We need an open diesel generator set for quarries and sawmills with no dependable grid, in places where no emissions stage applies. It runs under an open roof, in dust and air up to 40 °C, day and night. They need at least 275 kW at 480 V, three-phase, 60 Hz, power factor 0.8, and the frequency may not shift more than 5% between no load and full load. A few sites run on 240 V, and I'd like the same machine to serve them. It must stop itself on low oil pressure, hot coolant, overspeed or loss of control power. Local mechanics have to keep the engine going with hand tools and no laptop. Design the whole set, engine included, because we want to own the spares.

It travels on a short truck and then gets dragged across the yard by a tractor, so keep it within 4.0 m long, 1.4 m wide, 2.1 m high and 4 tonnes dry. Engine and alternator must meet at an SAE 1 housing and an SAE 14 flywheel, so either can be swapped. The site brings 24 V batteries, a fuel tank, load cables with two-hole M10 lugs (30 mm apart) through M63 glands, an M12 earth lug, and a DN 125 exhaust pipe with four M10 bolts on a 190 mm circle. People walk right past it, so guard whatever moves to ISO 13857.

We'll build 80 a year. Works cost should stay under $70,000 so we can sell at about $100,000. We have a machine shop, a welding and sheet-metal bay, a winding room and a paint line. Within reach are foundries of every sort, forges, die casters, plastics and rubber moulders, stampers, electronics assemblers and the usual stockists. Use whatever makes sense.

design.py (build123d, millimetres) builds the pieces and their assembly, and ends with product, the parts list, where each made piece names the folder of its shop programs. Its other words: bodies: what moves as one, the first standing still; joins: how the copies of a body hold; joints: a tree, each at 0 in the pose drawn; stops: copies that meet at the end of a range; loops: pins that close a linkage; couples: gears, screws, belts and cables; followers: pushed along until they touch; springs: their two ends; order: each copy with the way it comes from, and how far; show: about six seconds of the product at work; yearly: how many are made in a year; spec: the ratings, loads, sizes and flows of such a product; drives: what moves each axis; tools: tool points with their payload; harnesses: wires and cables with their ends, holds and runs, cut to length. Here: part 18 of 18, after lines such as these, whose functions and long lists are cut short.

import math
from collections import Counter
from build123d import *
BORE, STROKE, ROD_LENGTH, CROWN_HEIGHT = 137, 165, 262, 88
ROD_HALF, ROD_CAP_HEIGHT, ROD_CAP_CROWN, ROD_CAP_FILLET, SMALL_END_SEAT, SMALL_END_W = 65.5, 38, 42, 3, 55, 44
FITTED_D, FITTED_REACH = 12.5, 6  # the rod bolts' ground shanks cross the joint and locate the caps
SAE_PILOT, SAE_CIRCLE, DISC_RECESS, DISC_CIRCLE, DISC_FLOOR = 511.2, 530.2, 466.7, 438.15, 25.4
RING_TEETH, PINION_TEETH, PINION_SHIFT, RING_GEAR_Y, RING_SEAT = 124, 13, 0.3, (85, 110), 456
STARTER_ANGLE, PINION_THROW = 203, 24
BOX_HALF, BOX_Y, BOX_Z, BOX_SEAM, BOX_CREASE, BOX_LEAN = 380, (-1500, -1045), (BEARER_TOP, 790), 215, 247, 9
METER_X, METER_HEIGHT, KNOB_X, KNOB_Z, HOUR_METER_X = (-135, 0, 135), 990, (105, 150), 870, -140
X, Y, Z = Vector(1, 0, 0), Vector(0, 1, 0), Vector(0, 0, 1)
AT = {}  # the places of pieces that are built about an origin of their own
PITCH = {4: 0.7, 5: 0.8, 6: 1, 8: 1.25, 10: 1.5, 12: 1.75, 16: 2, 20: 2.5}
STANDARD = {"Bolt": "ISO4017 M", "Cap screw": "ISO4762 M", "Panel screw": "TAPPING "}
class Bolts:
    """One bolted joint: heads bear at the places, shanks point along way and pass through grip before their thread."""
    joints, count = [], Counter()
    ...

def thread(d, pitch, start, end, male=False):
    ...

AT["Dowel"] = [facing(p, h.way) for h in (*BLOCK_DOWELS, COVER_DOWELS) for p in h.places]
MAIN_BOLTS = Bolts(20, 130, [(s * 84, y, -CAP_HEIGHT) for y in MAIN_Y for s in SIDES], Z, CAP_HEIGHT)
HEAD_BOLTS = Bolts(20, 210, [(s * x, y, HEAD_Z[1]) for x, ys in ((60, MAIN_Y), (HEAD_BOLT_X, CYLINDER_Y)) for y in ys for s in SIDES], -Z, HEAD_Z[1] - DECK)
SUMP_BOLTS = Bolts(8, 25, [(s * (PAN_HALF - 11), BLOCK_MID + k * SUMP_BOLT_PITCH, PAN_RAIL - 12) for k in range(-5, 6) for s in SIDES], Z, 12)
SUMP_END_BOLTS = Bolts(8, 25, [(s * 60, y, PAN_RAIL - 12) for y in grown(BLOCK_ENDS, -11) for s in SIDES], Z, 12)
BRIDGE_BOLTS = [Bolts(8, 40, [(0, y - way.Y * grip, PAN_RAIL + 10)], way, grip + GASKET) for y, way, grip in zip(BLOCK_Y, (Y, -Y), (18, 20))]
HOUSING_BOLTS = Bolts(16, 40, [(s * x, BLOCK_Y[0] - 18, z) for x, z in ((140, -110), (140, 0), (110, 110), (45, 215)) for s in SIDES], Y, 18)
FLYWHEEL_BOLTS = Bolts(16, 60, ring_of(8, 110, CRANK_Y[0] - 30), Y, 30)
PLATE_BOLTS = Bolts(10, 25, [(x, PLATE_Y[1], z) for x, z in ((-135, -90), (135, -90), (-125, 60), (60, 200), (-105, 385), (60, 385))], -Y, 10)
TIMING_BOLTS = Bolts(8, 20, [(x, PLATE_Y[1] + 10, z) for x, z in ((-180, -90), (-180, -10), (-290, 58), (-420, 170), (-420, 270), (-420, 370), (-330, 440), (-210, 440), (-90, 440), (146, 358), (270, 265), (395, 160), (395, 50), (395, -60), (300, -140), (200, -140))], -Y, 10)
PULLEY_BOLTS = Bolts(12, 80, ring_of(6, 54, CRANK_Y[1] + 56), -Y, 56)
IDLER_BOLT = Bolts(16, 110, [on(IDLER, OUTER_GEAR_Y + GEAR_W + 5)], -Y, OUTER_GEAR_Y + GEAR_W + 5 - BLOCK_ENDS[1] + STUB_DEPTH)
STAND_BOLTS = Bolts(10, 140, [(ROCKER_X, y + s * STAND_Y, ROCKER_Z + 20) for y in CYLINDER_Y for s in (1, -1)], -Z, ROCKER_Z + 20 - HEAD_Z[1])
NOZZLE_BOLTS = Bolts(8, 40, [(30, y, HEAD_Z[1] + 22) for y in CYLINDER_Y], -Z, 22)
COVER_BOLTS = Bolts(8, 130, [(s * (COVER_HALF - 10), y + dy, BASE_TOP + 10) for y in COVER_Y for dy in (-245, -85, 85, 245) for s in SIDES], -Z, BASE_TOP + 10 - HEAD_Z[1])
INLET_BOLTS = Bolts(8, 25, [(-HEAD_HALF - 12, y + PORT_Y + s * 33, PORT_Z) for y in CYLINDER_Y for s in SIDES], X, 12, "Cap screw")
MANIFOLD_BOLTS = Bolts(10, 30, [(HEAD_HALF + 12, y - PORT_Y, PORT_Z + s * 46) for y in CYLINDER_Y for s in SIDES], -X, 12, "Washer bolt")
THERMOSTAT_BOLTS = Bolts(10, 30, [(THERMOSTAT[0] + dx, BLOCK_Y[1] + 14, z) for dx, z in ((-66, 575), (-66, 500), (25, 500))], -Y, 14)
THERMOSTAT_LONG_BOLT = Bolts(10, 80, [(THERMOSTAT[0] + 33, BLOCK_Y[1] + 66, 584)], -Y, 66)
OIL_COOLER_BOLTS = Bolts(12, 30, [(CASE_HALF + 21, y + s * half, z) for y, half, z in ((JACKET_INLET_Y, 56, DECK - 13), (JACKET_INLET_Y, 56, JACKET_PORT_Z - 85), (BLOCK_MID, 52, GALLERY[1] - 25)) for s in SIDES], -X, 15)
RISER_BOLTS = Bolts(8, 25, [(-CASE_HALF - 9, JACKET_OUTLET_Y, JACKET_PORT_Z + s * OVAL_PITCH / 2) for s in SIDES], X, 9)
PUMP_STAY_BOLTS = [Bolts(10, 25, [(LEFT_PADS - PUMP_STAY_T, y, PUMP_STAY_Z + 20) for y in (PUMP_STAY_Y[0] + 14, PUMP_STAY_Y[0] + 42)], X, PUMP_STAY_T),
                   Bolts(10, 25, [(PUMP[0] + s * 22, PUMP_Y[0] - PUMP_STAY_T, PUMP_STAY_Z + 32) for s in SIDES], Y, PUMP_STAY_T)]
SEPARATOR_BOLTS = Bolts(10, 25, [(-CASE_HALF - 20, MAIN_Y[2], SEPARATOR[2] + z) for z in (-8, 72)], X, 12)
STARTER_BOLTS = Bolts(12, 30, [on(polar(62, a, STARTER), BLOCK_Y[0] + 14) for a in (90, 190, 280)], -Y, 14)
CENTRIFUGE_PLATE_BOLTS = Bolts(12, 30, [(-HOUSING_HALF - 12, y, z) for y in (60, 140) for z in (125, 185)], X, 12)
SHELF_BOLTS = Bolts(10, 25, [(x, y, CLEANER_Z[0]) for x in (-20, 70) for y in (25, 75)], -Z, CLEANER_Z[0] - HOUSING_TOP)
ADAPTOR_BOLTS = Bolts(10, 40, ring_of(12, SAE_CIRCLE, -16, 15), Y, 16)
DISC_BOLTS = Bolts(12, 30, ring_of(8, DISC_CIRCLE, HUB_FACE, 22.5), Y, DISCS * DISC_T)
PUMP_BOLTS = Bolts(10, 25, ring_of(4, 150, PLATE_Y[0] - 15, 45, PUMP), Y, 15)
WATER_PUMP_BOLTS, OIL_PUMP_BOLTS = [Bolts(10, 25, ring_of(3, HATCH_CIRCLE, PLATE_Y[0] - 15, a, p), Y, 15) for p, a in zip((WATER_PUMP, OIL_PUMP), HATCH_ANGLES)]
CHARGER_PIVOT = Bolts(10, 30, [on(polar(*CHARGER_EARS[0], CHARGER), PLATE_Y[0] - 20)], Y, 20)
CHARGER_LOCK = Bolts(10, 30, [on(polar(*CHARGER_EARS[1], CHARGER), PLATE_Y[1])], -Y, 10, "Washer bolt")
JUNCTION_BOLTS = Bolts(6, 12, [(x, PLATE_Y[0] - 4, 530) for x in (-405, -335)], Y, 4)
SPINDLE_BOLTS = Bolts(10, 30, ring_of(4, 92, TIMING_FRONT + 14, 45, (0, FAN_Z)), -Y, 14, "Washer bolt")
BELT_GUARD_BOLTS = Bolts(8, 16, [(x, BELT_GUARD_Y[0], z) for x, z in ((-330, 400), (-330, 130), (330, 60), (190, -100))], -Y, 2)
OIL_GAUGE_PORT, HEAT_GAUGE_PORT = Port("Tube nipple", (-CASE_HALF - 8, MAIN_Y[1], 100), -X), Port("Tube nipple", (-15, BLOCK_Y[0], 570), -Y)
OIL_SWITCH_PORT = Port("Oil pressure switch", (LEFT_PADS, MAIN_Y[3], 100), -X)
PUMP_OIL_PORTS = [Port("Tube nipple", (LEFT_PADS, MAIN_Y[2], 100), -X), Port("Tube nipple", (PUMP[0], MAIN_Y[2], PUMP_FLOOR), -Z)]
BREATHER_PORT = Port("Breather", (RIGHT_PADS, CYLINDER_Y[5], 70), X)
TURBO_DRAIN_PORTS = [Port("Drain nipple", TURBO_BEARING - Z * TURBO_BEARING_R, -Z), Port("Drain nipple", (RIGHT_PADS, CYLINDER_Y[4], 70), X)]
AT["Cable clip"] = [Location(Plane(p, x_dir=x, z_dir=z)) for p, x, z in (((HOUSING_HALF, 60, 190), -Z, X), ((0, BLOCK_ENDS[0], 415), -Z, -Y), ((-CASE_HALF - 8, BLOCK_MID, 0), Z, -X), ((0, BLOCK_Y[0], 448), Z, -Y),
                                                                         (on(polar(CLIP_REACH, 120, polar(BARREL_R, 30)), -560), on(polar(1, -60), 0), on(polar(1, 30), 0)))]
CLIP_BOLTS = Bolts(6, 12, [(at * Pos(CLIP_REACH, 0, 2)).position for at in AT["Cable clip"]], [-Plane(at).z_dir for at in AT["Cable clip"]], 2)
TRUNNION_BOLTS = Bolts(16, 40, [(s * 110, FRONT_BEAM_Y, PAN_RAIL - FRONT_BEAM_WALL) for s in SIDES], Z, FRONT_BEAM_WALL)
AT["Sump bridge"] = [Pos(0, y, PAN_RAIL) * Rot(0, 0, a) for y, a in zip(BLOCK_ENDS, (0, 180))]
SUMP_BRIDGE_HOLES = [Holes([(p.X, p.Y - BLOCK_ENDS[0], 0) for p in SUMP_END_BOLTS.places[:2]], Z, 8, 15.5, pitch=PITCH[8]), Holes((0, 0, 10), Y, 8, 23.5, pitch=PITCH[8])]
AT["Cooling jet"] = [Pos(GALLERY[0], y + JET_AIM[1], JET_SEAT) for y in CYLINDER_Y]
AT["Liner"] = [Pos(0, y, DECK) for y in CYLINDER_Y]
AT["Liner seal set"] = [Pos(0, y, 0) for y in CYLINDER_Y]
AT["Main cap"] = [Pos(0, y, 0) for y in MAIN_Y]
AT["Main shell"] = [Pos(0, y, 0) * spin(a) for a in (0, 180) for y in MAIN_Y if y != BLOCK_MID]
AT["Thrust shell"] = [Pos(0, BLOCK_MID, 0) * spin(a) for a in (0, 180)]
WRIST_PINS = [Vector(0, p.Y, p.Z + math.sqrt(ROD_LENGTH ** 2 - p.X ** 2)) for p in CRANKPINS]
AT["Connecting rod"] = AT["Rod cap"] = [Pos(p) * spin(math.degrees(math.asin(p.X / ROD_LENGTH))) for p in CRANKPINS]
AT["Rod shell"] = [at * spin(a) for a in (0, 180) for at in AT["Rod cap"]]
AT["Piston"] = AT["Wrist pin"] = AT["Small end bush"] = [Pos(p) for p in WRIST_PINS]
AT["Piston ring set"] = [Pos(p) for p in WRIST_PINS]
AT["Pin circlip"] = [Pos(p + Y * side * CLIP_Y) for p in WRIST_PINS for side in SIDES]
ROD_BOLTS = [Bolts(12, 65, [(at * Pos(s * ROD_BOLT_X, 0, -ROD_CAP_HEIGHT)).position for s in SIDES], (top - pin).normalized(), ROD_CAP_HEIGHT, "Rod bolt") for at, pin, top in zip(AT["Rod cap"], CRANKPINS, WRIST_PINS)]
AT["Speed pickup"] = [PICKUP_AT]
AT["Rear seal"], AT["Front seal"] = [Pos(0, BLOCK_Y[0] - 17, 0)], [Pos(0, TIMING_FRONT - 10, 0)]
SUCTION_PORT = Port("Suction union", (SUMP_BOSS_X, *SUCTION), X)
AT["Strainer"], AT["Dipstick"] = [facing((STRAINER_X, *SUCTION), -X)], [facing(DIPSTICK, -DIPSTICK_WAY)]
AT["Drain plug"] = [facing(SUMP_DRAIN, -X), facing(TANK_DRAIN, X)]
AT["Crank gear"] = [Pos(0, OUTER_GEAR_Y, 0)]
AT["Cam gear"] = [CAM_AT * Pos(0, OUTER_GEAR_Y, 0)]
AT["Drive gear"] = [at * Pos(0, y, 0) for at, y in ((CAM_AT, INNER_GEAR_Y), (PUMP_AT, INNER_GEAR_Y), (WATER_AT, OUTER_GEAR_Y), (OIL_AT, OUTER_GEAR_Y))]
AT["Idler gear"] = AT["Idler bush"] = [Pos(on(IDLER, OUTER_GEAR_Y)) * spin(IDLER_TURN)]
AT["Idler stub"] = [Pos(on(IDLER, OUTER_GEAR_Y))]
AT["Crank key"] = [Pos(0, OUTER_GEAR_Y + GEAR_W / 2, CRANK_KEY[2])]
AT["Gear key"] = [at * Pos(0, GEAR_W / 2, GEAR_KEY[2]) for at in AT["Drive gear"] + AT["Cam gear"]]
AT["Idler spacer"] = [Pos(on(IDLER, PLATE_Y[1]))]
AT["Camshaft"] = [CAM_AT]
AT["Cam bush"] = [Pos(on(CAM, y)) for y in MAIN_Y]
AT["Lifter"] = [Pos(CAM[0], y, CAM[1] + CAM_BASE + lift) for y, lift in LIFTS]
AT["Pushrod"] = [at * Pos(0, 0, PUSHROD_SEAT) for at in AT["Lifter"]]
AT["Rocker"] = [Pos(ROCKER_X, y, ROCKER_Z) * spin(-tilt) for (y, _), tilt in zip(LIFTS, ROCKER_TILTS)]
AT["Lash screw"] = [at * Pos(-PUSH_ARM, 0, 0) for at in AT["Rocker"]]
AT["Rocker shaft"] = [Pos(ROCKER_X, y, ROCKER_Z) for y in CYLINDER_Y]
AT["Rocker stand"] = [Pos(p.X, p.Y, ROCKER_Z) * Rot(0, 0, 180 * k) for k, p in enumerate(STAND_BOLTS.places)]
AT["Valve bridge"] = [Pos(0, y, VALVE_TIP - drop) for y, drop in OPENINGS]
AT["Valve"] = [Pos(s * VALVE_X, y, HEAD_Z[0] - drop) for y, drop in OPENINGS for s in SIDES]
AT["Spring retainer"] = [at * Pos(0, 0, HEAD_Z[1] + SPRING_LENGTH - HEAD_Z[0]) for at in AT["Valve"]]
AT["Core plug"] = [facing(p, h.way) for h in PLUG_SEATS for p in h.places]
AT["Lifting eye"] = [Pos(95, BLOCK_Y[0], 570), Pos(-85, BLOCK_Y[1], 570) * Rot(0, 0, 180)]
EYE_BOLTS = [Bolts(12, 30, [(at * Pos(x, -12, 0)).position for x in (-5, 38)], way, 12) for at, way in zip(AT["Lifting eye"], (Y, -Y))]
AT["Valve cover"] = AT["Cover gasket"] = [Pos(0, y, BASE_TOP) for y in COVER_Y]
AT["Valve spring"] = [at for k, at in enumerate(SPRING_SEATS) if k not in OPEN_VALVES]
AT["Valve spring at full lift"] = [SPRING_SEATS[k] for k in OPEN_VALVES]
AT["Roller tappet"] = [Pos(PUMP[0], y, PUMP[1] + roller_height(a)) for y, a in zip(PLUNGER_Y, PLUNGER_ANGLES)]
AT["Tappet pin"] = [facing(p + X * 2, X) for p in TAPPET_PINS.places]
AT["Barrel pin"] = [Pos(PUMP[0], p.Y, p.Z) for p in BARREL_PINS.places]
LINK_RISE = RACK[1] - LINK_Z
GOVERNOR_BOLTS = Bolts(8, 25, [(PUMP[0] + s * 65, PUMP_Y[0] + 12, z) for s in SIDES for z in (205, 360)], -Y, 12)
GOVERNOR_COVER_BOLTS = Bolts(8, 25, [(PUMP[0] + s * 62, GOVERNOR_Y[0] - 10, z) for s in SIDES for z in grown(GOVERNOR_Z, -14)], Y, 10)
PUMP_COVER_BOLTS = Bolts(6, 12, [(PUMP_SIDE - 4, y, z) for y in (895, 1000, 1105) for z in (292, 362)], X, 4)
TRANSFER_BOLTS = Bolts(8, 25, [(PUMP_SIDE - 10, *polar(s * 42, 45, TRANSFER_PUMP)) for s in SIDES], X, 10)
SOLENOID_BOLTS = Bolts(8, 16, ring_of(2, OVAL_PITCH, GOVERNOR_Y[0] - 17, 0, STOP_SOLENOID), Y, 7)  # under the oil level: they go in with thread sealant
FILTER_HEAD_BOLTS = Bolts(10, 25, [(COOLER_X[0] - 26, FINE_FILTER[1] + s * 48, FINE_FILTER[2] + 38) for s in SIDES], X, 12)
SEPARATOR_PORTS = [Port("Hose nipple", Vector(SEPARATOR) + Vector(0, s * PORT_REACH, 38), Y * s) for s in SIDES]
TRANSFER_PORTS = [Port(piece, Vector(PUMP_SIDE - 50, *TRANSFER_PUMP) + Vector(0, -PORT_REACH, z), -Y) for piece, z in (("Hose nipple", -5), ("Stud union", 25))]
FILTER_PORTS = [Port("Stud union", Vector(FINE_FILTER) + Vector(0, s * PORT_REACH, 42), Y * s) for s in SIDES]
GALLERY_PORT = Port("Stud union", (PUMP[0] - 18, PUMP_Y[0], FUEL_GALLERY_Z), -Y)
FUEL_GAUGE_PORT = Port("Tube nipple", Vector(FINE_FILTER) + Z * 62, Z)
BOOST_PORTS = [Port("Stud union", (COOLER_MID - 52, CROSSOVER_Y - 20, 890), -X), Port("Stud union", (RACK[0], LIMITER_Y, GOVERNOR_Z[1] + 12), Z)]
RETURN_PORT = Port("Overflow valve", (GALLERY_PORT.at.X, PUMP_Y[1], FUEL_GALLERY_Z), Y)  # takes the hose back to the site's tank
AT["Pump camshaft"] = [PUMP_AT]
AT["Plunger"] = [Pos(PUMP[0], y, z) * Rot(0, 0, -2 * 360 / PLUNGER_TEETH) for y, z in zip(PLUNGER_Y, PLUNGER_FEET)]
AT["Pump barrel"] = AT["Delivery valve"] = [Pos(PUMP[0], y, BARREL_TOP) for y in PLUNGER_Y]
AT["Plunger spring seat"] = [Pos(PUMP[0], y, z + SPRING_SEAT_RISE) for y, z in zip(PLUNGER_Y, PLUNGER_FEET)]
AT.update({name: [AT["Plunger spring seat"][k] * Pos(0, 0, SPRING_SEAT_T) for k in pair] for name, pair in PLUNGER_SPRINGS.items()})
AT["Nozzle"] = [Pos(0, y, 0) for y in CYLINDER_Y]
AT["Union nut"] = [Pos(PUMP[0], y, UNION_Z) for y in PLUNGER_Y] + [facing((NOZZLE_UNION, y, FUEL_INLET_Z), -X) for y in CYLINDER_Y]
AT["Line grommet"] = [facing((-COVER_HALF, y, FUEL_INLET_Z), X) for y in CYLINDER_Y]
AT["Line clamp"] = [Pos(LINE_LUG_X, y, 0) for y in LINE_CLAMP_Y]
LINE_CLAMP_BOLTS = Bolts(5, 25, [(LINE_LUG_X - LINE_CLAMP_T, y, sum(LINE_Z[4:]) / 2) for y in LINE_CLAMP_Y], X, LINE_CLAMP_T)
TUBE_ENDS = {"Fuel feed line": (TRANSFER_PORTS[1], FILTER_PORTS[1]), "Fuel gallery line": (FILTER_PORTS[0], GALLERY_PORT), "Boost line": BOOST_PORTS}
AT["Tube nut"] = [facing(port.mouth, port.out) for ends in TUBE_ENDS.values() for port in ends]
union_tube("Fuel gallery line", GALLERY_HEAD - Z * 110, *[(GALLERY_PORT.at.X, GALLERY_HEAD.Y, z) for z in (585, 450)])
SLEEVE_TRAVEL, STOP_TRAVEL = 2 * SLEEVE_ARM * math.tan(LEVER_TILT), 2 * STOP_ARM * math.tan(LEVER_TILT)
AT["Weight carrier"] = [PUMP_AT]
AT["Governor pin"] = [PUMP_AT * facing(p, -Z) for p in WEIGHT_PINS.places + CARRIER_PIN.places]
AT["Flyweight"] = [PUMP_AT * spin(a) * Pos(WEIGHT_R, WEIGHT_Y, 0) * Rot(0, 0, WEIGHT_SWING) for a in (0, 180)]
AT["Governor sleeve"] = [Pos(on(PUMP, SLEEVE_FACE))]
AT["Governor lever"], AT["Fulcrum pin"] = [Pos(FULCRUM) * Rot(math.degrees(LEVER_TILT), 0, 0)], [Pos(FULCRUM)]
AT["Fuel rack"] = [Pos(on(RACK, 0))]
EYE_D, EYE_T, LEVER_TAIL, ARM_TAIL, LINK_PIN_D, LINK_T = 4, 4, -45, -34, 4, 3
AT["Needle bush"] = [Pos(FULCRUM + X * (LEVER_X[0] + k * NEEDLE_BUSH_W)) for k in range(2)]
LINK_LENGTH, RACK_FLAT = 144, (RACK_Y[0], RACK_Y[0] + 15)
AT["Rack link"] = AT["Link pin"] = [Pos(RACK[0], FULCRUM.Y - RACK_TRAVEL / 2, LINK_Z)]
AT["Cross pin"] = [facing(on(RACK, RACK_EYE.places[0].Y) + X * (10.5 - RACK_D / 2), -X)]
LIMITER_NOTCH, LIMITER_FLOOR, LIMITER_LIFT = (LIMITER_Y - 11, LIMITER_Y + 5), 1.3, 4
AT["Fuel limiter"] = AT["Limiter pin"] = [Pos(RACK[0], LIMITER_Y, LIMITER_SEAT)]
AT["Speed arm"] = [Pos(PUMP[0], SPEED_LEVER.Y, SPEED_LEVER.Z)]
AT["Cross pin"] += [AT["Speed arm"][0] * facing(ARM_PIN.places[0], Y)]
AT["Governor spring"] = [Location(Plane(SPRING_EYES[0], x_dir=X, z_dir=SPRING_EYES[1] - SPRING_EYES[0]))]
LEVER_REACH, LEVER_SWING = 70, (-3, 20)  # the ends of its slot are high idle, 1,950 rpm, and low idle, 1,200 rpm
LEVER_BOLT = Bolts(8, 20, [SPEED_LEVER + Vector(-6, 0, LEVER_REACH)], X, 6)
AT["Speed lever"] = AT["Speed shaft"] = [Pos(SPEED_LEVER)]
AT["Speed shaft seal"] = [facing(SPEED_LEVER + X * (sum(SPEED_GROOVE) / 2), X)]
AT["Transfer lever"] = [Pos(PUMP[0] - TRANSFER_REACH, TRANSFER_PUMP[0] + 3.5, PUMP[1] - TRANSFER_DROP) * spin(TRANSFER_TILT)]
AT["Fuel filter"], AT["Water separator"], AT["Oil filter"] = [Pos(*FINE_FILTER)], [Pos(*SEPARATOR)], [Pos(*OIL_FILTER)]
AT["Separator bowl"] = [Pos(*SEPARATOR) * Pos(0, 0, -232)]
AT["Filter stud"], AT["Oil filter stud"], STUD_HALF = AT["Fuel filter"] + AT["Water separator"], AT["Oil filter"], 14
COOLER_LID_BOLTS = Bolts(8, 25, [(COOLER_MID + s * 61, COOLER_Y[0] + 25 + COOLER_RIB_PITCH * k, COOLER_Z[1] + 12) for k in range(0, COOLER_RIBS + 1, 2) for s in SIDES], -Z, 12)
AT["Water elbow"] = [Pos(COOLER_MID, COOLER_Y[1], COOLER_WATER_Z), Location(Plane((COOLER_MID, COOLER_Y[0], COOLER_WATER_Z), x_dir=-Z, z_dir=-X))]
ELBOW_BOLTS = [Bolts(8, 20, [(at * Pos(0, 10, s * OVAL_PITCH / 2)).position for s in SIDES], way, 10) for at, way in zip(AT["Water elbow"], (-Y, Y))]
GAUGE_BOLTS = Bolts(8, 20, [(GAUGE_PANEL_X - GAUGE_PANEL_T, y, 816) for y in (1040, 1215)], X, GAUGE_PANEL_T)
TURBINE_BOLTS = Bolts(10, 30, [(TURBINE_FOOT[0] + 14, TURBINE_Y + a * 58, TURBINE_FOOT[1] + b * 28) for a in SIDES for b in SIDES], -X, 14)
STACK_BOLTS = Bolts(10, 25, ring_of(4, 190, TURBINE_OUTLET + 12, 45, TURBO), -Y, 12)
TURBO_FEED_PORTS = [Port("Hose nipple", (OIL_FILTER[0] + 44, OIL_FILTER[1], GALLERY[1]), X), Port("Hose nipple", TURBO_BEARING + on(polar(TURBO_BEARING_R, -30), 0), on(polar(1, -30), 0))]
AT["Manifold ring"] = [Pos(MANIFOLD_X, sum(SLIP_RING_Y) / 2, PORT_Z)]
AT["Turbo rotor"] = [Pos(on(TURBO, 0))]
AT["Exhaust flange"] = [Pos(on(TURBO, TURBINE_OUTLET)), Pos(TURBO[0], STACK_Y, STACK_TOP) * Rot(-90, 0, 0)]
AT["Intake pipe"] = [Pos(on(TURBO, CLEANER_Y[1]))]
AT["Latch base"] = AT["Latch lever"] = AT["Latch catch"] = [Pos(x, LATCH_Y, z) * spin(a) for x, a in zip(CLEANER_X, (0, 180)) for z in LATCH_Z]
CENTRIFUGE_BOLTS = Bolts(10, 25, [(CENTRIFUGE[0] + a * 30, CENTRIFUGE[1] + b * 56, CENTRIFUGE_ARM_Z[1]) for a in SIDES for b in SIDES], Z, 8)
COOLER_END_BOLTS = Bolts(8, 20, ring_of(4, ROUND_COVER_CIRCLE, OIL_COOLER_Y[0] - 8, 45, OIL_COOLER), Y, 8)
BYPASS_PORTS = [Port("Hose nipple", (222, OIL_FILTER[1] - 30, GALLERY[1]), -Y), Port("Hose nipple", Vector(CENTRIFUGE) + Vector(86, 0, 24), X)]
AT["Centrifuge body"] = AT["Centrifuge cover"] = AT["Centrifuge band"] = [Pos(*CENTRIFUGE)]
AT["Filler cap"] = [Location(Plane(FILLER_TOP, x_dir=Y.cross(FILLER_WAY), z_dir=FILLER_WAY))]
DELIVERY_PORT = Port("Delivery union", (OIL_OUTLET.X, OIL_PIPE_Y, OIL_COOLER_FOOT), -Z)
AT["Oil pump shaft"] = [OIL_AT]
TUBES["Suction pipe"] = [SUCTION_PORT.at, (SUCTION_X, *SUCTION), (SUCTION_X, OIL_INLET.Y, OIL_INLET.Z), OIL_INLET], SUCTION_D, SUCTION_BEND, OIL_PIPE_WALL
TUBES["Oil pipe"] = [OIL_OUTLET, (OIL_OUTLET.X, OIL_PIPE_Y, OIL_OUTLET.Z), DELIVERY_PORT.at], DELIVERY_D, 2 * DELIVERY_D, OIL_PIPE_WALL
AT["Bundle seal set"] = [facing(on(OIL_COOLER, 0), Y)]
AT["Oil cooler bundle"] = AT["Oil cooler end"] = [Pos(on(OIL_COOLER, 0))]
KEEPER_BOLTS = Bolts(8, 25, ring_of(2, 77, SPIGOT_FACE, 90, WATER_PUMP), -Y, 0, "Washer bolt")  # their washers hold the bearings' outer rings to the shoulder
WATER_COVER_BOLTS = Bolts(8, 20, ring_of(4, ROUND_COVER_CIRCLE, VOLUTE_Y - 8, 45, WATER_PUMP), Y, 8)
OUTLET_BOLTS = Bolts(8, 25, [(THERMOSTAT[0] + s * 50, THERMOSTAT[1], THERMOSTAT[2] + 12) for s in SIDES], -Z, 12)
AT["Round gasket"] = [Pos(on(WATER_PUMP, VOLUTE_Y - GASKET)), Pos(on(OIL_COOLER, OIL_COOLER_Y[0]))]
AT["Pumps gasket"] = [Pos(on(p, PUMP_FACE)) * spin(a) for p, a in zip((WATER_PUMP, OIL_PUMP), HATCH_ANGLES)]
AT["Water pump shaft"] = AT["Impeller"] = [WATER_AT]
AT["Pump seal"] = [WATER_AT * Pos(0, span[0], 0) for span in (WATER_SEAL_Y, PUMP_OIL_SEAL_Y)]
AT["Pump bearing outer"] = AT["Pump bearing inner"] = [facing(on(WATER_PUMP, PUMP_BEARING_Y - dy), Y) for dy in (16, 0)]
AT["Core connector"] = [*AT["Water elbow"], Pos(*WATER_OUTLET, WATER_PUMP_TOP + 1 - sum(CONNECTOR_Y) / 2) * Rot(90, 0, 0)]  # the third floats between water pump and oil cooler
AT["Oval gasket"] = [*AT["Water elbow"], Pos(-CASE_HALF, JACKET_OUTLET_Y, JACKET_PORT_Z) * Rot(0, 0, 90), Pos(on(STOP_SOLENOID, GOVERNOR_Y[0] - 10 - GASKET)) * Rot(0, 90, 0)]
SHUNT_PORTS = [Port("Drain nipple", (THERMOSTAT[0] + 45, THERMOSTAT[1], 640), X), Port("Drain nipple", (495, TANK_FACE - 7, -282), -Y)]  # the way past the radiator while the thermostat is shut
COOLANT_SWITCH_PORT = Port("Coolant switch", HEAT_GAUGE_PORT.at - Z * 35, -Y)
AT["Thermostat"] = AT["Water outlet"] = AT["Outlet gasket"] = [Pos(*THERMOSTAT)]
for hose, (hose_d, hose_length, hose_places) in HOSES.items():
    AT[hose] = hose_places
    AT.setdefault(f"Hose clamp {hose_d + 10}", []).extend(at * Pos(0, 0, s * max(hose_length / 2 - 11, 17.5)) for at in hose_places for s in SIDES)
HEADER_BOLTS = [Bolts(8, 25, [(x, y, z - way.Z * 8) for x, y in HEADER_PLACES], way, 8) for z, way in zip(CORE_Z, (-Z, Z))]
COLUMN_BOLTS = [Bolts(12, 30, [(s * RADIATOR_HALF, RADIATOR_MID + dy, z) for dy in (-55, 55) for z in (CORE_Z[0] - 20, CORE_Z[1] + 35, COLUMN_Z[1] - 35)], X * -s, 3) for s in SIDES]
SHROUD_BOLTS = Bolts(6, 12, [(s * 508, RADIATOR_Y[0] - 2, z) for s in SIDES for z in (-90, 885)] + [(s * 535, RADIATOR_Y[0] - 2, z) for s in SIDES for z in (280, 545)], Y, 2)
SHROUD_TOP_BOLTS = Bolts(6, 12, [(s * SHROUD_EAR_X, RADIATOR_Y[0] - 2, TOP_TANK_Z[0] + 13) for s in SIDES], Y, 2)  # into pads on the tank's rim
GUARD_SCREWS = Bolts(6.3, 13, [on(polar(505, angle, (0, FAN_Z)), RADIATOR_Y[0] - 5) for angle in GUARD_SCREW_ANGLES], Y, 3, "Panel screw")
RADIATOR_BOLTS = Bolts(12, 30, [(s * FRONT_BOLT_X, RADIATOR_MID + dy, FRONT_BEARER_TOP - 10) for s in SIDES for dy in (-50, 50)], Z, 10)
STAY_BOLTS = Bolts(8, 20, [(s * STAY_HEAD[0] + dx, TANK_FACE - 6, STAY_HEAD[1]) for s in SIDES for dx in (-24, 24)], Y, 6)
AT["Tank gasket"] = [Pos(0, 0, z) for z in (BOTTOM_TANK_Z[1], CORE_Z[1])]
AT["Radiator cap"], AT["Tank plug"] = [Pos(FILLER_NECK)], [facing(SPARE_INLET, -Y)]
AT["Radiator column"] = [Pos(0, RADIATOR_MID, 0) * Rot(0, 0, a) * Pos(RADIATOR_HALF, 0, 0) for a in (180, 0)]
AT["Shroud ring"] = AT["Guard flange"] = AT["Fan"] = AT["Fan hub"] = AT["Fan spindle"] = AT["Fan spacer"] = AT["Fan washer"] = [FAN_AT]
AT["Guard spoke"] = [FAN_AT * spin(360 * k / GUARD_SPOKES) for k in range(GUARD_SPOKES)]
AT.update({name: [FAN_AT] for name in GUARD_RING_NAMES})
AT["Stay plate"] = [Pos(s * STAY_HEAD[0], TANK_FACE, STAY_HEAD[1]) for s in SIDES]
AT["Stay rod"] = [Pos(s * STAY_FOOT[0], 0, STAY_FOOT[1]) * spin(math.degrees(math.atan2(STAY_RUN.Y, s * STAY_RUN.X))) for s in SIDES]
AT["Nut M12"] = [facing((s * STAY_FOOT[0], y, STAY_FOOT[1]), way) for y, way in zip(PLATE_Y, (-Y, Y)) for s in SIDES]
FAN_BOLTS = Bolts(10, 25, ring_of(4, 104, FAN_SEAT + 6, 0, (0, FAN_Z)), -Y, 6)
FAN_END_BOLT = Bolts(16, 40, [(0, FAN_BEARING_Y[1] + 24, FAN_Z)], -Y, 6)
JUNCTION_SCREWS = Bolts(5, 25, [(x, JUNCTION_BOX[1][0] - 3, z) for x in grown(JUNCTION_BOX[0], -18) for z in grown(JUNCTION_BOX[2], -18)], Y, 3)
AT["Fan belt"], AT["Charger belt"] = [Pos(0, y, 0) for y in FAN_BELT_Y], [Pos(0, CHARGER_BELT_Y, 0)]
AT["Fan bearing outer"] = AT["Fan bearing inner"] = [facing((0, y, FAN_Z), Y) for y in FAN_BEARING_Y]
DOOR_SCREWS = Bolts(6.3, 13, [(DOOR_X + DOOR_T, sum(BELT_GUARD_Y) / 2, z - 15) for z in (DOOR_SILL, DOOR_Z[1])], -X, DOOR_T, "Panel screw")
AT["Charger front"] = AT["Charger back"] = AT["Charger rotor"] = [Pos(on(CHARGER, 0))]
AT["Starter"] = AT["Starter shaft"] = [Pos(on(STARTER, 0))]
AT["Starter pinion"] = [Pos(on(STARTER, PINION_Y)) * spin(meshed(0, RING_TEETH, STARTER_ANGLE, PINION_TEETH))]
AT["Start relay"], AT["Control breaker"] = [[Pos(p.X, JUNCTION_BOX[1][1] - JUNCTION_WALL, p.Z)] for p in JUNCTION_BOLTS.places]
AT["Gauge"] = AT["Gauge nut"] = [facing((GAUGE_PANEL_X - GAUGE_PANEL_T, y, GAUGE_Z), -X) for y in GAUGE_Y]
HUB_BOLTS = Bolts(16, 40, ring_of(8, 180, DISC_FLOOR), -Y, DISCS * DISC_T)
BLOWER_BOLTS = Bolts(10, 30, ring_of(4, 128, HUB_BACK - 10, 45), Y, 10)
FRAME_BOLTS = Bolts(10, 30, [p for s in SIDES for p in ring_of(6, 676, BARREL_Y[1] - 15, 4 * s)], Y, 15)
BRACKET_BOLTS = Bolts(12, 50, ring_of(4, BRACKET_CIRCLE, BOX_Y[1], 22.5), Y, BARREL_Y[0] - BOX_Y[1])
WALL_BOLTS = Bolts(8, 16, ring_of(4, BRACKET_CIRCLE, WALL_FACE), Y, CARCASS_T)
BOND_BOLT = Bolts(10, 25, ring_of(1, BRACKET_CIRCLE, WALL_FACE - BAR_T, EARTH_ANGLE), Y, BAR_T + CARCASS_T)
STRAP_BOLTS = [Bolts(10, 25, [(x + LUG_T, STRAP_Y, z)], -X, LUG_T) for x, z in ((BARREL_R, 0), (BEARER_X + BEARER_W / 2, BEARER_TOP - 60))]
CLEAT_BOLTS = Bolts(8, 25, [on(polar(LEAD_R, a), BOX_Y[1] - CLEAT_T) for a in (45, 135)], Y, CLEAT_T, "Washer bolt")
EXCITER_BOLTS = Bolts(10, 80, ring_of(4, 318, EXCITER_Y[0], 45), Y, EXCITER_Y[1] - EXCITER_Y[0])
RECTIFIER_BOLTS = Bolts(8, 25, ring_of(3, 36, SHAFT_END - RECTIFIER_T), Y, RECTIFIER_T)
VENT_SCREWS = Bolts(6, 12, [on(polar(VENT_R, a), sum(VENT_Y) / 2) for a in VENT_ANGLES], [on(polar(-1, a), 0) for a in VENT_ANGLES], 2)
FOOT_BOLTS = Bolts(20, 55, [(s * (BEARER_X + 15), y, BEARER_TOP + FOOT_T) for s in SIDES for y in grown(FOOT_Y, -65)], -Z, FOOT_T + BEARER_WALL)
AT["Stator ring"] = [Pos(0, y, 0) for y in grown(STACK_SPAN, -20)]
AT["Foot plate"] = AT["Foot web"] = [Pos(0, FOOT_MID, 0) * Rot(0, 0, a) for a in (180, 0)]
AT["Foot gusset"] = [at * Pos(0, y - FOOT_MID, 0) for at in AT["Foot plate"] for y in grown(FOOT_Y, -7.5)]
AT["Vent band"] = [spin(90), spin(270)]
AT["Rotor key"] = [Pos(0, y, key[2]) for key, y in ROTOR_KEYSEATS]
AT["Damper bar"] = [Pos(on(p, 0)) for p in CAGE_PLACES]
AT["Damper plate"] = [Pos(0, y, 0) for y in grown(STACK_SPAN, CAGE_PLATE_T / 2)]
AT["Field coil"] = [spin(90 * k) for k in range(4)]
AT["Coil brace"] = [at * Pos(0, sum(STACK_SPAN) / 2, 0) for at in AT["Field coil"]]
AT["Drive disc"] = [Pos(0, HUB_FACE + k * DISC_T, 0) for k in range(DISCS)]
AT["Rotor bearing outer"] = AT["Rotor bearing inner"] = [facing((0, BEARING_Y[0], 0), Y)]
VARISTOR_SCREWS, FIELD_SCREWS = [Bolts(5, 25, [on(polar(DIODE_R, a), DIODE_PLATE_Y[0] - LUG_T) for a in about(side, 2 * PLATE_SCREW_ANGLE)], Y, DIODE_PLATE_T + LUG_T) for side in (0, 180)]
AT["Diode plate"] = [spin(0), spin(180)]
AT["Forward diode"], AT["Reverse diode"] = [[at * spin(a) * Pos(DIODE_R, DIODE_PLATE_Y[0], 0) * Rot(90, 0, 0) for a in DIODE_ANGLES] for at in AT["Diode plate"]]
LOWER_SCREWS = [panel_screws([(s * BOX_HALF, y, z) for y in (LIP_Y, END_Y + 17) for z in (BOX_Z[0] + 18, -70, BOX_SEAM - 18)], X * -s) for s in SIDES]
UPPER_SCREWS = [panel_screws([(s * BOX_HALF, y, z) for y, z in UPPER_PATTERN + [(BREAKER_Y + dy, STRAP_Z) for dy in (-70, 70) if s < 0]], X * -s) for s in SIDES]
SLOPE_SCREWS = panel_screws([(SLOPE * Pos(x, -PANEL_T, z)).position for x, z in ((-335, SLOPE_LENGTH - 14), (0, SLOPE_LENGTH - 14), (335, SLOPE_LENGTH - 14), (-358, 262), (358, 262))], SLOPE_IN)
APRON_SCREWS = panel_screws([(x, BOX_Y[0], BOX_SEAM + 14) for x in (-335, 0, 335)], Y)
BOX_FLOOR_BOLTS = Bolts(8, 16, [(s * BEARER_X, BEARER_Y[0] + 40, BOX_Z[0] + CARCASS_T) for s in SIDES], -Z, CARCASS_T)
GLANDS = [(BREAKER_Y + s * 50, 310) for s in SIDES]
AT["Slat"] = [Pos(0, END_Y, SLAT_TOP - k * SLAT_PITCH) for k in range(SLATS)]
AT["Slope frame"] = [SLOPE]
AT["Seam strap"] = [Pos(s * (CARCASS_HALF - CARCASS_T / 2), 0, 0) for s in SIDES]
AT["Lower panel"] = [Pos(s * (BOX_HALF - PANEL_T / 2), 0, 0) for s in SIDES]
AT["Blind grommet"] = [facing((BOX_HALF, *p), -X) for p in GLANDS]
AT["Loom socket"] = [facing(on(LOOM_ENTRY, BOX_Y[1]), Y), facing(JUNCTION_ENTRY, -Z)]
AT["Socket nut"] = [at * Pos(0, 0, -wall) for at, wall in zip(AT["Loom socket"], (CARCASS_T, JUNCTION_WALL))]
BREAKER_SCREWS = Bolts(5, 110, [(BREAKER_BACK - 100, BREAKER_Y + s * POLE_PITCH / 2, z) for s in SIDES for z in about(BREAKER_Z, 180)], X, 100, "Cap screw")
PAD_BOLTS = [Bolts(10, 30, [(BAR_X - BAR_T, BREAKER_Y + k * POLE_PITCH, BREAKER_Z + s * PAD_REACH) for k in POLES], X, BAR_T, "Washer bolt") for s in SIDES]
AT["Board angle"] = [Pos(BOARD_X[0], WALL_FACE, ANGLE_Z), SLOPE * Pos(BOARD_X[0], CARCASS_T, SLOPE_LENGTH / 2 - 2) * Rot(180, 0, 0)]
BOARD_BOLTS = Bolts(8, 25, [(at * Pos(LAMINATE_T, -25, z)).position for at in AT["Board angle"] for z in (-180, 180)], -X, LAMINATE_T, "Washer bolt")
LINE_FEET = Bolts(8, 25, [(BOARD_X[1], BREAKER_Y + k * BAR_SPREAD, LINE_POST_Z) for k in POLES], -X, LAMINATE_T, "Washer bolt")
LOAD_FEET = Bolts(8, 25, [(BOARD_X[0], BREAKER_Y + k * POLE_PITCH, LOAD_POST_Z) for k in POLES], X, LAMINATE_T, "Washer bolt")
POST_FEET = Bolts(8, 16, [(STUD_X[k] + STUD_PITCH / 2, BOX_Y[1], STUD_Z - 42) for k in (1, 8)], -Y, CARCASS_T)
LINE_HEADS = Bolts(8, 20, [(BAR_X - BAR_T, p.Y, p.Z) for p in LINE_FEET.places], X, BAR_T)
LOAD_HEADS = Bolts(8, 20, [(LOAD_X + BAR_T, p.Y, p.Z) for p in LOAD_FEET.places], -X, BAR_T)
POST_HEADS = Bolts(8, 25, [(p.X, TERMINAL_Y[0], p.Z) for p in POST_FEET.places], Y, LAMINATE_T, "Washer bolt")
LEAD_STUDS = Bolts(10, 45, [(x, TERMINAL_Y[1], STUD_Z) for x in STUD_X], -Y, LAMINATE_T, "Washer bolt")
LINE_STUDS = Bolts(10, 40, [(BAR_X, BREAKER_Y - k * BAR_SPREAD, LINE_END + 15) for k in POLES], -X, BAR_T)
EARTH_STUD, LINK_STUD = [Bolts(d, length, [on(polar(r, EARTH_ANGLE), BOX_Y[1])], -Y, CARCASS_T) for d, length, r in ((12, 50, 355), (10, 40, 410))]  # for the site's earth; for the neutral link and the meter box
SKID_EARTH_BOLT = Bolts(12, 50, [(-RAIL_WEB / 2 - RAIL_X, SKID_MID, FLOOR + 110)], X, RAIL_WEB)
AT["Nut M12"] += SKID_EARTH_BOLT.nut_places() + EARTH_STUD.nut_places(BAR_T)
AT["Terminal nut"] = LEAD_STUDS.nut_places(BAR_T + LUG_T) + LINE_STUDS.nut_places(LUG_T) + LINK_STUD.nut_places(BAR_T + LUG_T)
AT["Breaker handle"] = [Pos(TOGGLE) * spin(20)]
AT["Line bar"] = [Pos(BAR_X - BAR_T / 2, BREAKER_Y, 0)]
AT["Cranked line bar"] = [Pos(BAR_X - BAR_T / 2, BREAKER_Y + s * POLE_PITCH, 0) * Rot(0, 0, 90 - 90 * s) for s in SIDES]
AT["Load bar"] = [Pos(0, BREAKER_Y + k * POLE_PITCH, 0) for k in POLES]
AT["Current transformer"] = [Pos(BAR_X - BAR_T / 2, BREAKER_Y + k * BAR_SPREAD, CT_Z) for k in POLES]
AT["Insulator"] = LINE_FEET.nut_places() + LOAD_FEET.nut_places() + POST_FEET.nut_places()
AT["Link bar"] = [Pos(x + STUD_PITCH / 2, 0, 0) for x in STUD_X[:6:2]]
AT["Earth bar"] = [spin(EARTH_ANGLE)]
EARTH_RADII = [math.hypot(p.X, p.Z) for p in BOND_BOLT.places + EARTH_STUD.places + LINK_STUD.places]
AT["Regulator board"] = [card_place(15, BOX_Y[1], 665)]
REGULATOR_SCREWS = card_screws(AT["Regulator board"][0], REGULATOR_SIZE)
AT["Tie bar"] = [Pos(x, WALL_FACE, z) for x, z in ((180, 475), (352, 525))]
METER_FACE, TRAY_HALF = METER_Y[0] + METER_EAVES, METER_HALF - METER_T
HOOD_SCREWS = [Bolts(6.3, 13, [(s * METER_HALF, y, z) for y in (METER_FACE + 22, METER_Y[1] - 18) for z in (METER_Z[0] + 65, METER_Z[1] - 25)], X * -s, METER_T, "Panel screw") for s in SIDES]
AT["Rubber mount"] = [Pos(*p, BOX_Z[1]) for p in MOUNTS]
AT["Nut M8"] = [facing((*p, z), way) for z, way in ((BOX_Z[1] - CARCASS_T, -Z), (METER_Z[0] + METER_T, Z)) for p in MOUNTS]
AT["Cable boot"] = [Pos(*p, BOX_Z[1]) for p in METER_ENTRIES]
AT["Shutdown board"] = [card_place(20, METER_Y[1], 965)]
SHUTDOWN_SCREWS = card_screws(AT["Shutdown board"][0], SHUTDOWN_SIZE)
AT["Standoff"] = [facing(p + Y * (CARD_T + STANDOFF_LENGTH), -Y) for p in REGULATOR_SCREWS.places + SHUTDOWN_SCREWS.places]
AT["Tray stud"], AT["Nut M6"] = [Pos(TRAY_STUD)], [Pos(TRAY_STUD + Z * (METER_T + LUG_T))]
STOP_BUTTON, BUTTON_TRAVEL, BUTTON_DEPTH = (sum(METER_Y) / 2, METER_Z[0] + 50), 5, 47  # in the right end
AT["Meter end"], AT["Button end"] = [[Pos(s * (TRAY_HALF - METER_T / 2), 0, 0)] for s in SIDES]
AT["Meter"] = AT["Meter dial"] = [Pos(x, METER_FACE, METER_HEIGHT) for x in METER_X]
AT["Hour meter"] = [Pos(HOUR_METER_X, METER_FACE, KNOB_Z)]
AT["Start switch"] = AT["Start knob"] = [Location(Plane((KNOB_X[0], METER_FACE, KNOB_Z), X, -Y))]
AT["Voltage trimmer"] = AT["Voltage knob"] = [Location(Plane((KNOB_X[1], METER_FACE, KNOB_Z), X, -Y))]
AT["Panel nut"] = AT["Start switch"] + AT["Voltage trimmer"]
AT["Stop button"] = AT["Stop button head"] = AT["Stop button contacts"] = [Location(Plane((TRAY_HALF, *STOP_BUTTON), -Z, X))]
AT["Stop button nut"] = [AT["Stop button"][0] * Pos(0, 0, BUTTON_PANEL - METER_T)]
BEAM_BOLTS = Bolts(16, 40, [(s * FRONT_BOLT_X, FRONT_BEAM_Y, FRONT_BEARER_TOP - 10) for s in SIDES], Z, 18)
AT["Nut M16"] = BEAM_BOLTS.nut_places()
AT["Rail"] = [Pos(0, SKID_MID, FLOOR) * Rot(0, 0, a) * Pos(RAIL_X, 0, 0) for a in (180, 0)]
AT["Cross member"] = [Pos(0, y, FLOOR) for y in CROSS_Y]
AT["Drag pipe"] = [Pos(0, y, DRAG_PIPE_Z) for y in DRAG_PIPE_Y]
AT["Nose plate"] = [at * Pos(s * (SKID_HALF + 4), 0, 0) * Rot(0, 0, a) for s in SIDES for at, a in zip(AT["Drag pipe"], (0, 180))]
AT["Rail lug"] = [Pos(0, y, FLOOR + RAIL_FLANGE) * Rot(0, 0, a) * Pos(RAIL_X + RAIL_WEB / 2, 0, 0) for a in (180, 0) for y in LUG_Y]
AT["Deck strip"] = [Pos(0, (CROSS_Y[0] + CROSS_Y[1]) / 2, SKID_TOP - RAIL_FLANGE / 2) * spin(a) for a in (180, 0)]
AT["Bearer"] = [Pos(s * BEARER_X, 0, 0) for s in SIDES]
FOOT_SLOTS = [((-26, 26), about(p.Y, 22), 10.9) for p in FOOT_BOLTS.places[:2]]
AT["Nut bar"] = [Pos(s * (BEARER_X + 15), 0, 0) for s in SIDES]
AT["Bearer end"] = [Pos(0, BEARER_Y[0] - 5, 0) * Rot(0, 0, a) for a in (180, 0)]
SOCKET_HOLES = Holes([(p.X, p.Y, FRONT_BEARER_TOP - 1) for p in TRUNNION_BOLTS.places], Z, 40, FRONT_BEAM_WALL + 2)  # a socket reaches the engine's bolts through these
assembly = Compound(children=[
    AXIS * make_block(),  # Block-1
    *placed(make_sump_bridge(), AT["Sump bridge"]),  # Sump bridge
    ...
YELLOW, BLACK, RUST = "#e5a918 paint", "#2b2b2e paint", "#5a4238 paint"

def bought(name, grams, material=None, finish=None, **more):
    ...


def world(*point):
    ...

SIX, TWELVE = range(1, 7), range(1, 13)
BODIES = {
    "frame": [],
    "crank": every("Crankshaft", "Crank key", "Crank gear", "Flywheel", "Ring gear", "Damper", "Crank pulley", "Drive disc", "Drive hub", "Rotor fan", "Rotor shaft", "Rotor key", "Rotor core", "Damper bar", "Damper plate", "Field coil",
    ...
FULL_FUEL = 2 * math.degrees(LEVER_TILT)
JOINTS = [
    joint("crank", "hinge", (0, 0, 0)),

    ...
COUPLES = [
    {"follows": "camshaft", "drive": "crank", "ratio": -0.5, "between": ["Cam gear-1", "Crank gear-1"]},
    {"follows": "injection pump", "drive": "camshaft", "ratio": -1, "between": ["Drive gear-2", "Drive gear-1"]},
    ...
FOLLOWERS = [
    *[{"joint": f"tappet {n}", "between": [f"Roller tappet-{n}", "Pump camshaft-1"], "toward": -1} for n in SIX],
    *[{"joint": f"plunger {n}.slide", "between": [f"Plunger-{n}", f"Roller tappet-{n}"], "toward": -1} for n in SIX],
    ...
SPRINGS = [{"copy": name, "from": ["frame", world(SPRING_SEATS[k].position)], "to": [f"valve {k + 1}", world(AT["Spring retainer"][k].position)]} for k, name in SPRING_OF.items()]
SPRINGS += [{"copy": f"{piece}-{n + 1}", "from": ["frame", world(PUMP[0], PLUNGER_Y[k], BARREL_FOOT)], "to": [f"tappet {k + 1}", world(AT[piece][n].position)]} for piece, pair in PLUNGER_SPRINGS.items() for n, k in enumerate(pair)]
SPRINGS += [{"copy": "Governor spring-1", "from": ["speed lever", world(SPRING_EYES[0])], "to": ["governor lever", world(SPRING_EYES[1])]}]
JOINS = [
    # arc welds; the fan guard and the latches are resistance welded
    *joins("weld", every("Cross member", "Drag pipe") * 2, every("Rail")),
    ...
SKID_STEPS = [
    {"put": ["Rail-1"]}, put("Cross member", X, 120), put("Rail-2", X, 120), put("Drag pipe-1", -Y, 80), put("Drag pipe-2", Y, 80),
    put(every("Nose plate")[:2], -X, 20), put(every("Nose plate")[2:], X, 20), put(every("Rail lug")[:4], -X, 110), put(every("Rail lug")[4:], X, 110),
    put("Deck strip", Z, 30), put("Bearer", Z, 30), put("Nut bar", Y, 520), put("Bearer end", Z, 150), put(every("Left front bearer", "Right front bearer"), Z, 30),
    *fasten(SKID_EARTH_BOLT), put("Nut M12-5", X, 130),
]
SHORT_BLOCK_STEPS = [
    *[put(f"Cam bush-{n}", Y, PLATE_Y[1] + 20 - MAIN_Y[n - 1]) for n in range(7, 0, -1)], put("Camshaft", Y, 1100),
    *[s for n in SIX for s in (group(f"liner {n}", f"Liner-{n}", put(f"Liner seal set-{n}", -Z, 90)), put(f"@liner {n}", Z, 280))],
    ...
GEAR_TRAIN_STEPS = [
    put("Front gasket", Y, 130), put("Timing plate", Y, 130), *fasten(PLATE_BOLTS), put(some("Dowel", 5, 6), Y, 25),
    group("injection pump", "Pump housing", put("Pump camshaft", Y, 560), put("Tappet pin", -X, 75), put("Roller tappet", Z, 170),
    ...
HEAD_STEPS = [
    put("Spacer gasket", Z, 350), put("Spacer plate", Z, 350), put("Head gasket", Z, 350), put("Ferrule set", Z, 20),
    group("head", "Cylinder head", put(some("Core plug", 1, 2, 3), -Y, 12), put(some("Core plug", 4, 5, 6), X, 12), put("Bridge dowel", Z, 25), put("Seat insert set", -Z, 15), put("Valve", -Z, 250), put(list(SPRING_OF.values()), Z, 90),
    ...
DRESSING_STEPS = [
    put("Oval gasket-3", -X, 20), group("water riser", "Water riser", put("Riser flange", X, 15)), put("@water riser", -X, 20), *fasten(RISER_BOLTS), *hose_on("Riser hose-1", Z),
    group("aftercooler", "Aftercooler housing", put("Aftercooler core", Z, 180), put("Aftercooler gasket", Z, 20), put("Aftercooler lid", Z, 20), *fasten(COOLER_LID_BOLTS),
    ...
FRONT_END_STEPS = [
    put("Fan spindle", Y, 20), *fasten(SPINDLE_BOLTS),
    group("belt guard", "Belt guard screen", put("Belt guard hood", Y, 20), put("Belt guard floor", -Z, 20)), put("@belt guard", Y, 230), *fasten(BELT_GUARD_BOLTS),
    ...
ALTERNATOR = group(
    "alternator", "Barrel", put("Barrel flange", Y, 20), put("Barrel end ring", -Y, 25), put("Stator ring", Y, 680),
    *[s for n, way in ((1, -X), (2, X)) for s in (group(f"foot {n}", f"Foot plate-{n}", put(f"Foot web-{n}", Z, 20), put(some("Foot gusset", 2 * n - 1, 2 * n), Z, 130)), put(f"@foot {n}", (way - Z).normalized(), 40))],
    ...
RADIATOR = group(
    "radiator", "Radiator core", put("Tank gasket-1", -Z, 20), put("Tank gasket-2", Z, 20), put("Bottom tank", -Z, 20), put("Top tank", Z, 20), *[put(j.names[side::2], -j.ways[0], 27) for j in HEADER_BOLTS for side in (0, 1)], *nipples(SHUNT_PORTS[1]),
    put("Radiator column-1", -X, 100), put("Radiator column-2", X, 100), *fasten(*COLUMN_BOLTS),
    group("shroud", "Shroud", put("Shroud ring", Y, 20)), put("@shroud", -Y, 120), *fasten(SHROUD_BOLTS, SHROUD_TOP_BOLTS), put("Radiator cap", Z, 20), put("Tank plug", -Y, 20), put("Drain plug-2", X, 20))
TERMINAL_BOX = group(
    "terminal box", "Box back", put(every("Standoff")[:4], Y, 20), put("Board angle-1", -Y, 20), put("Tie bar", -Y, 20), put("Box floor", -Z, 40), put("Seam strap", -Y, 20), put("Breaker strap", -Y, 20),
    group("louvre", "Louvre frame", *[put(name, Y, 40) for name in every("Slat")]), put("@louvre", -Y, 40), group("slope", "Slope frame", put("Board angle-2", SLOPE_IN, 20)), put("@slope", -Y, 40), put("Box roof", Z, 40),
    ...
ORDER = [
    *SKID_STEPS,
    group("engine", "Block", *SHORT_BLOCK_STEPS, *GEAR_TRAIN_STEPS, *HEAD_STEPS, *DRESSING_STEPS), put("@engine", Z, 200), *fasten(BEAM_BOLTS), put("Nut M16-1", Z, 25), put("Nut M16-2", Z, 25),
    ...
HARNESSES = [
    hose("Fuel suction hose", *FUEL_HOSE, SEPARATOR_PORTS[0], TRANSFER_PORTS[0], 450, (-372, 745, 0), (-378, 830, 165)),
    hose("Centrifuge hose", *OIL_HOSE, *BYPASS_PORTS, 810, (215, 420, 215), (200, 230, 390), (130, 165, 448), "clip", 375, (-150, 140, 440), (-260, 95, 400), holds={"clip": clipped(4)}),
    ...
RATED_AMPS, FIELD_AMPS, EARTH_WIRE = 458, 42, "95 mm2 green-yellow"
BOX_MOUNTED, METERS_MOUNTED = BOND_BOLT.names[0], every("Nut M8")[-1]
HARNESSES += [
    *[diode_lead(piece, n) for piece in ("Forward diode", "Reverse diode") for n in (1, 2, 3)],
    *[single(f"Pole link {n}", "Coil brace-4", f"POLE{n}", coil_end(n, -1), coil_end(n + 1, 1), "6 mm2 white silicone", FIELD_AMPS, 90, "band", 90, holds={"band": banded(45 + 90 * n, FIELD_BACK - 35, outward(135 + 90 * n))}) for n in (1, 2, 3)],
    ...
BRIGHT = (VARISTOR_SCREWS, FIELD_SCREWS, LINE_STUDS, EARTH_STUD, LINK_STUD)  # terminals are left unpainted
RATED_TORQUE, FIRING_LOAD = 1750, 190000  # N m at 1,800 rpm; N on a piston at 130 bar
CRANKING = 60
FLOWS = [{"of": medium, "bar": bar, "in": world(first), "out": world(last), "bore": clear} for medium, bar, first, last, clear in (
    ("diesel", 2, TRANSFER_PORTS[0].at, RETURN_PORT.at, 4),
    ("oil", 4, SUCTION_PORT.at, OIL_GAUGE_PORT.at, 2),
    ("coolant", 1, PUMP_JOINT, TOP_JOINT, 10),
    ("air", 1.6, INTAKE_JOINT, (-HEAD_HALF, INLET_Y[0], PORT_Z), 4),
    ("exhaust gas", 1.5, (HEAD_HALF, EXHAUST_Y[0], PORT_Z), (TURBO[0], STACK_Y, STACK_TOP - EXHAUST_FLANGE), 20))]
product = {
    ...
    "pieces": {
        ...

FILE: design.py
        **{j.piece: {"bought": f"{STANDARD[j.kind]}{j.d}x{j.length}", "finish": "zinc steel" if j in BRIGHT else "blackened steel" if j.kind == "Cap screw" or j.d < 5 else YELLOW} for j in Bolts.joints if j.kind in STANDARD},
        "Rod bolt M12x65": bought("connecting rod bolt M12 x 65, 12.9, ground shank 12.5", 73, "steel", "blackened steel", threads=[thread(12, PITCH[12], (0, 0, -ROD_CAP_HEIGHT - FITTED_REACH), (0, 0, -ROD_BOLTS[0].length), True)]),
        **{f"Washer bolt M{d}x{length}": bought(f"hexagon bolt M{d} x {length} with captive large conical spring washer", grams, "steel", "zinc steel", threads=[thread(d, PITCH[d], (0, 0, 0), (0, 0, -length), True)])
           for d, length, grams in ((8, 25, 20), (10, 30, 37), (10, 45, 45))},  # wherever a head bears on a busbar, on glass polyester or over a slot
    },
    "bodies": BODIES,
    "joins": JOINS,
    "joints": JOINTS,
    "stops": [{"joint": "pinion", "at": at, "between": ["Starter pinion-1", "Starter shaft-1"]} for at in (0, PINION_THROW)]
    + [{"joint": "stop rod", "at": at, "between": ["Stop rod-1", "Stop solenoid-1"]} for at in (0, STOP_TRAVEL)]
    + [{"joint": "limiter pin", "at": at, "between": ["Limiter pin-1", "Fuel limiter-1"]} for at in (0, LIMITER_LIFT)]
    + [{"joint": "speed lever", "at": at, "between": ["Speed lever-1", LEVER_BOLT.names[0]]} for at in LEVER_SWING]
    + [{"joint": "breaker handle", "at": at, "between": ["Breaker handle-1", "Breaker-1"]} for at in (0, 40)]
    + [{"joint": "cleaner lid", "at": 0, "between": ["Cleaner lid-1", "Air element-1"]}],
    "loops": [{"between": [f"rod {n}", f"piston {n}"], "at": world(WRIST_PINS[n - 1]), "axis": list(Y)} for n in SIX]
    + [{"between": ["rack link", "fuel rack"], "at": world((AT["Rack link"][0] * Pos(LINK_T / 2, LINK_LENGTH, LINK_RISE)).position), "axis": list(X)}],
    "couples": COUPLES,
    "followers": FOLLOWERS,
    "springs": SPRINGS,
    "harnesses": HARNESSES,
    "drives": [
        {"joint": "crank", "by": ["Block-1", "Crankshaft-1"], "rated": RATED_TORQUE, "peak": 1925, "speed": 10800, "brake": False},  # 14.6 L at 15 bar mean pressure: 330 kW at 1,800 rpm
        {"joint": "starter", "by": ["Starter-1", "Starter shaft-1"], "rated": 50, "peak": 150, "speed": 8600, "brake": False},
        {"joint": "pinion", "by": ["Starter shaft-1", "Starter pinion-1"], "rated": 120, "peak": 250, "speed": 400, "brake": False},  # the starter's solenoid
        {"joint": "stop rod", "by": ["Stop solenoid-1", "Stop rod-1"], "rated": 130, "peak": 160, "speed": 100, "brake": False},
    ],
    "tools": [{"on": "Flywheel-1", "at": world(0, DISC_FLOOR, 0), "payload_kg": 0}],
    "order": ORDER,
    "show": [
        {"move": {"start knob": 90, "speed lever": 15, "pinion": PINION_THROW, "stop rod": STOP_TRAVEL, "governor lever": 0.6 * FULL_FUEL}, "seconds": 0.5},
        {"move": {"crank": CRANKING, "starter": -CRANKING * RING_TEETH / PINION_TEETH}, "seconds": 0.7, "steady": True},
        {"move": {"start knob": 45, "pinion": 0}, "seconds": 0.3},
        {"move": {"crank": 420, "voltage knob": 40, "speed lever": 0, "limiter pin": LIMITER_LIFT}, "seconds": 1.3, "steady": True},
        {"move": {"crank": 600, "breaker handle": 40, "governor lever": FULL_FUEL}, "seconds": 0.5, "steady": True},
        {"move": {"crank": 1320}, "seconds": 2, "steady": True},
        {"move": {"crank": 1440, "stop button": BUTTON_TRAVEL, "breaker handle": 0, "stop rod": 0, "governor lever": 0}, "seconds": 0.8},
    ],
    "spec": {"size": [1160, 3550, 1860], "grams": 3400000, "volts": 480, "amps": RATED_AMPS, "hz": 60, "watts": 305000, "ka": 3.3, "watts_lost": 23000, "cooling": "IC01", "ip": "IP22", "flows": FLOWS,
             "loads": [{"joint": "crank", "newton_metres": RATED_TORQUE}, {"on": "Piston-1", "newtons": FIRING_LOAD, "way": list(-Z), "at": world(WRIST_PINS[0] + Z * CROWN_HEIGHT)},
                       {"in": "Top tank-1", "bar": 0.5}, {"in": "Aftercooler housing-1", "bar": 1.6}, {"in": "Oil cooler housing-1", "bar": 4}],
             "mates": [["Flywheel housing-1", "SAE housing 1", world(0, 0, 0), list(-Y)], ["Flywheel-1", "SAE flywheel 14", world(0, DISC_FLOOR, 0), list(-Y)],
                       ["Adaptor-1", "SAE adaptor 1", world(0, 0, 0), list(Y)], ["Drive disc-3", "SAE disc 14"], ["Load bar-2", "bar end 30"], ["Neutral bar-1", "bar end 30"],
                       ["Meter tray-1", "cutout 96", world(0, METER_FACE, METER_HEIGHT), list(-Y)], ["Meter tray-1", "22 mm hole", world(KNOB_X[0], METER_FACE, KNOB_Z), list(-Y)],
                       ["Gland panel-1", "gland hole M63", world(BOX_HALF, *GLANDS[0]), list(X)], [EARTH_STUD.names[0], "stud M12"]]},
}
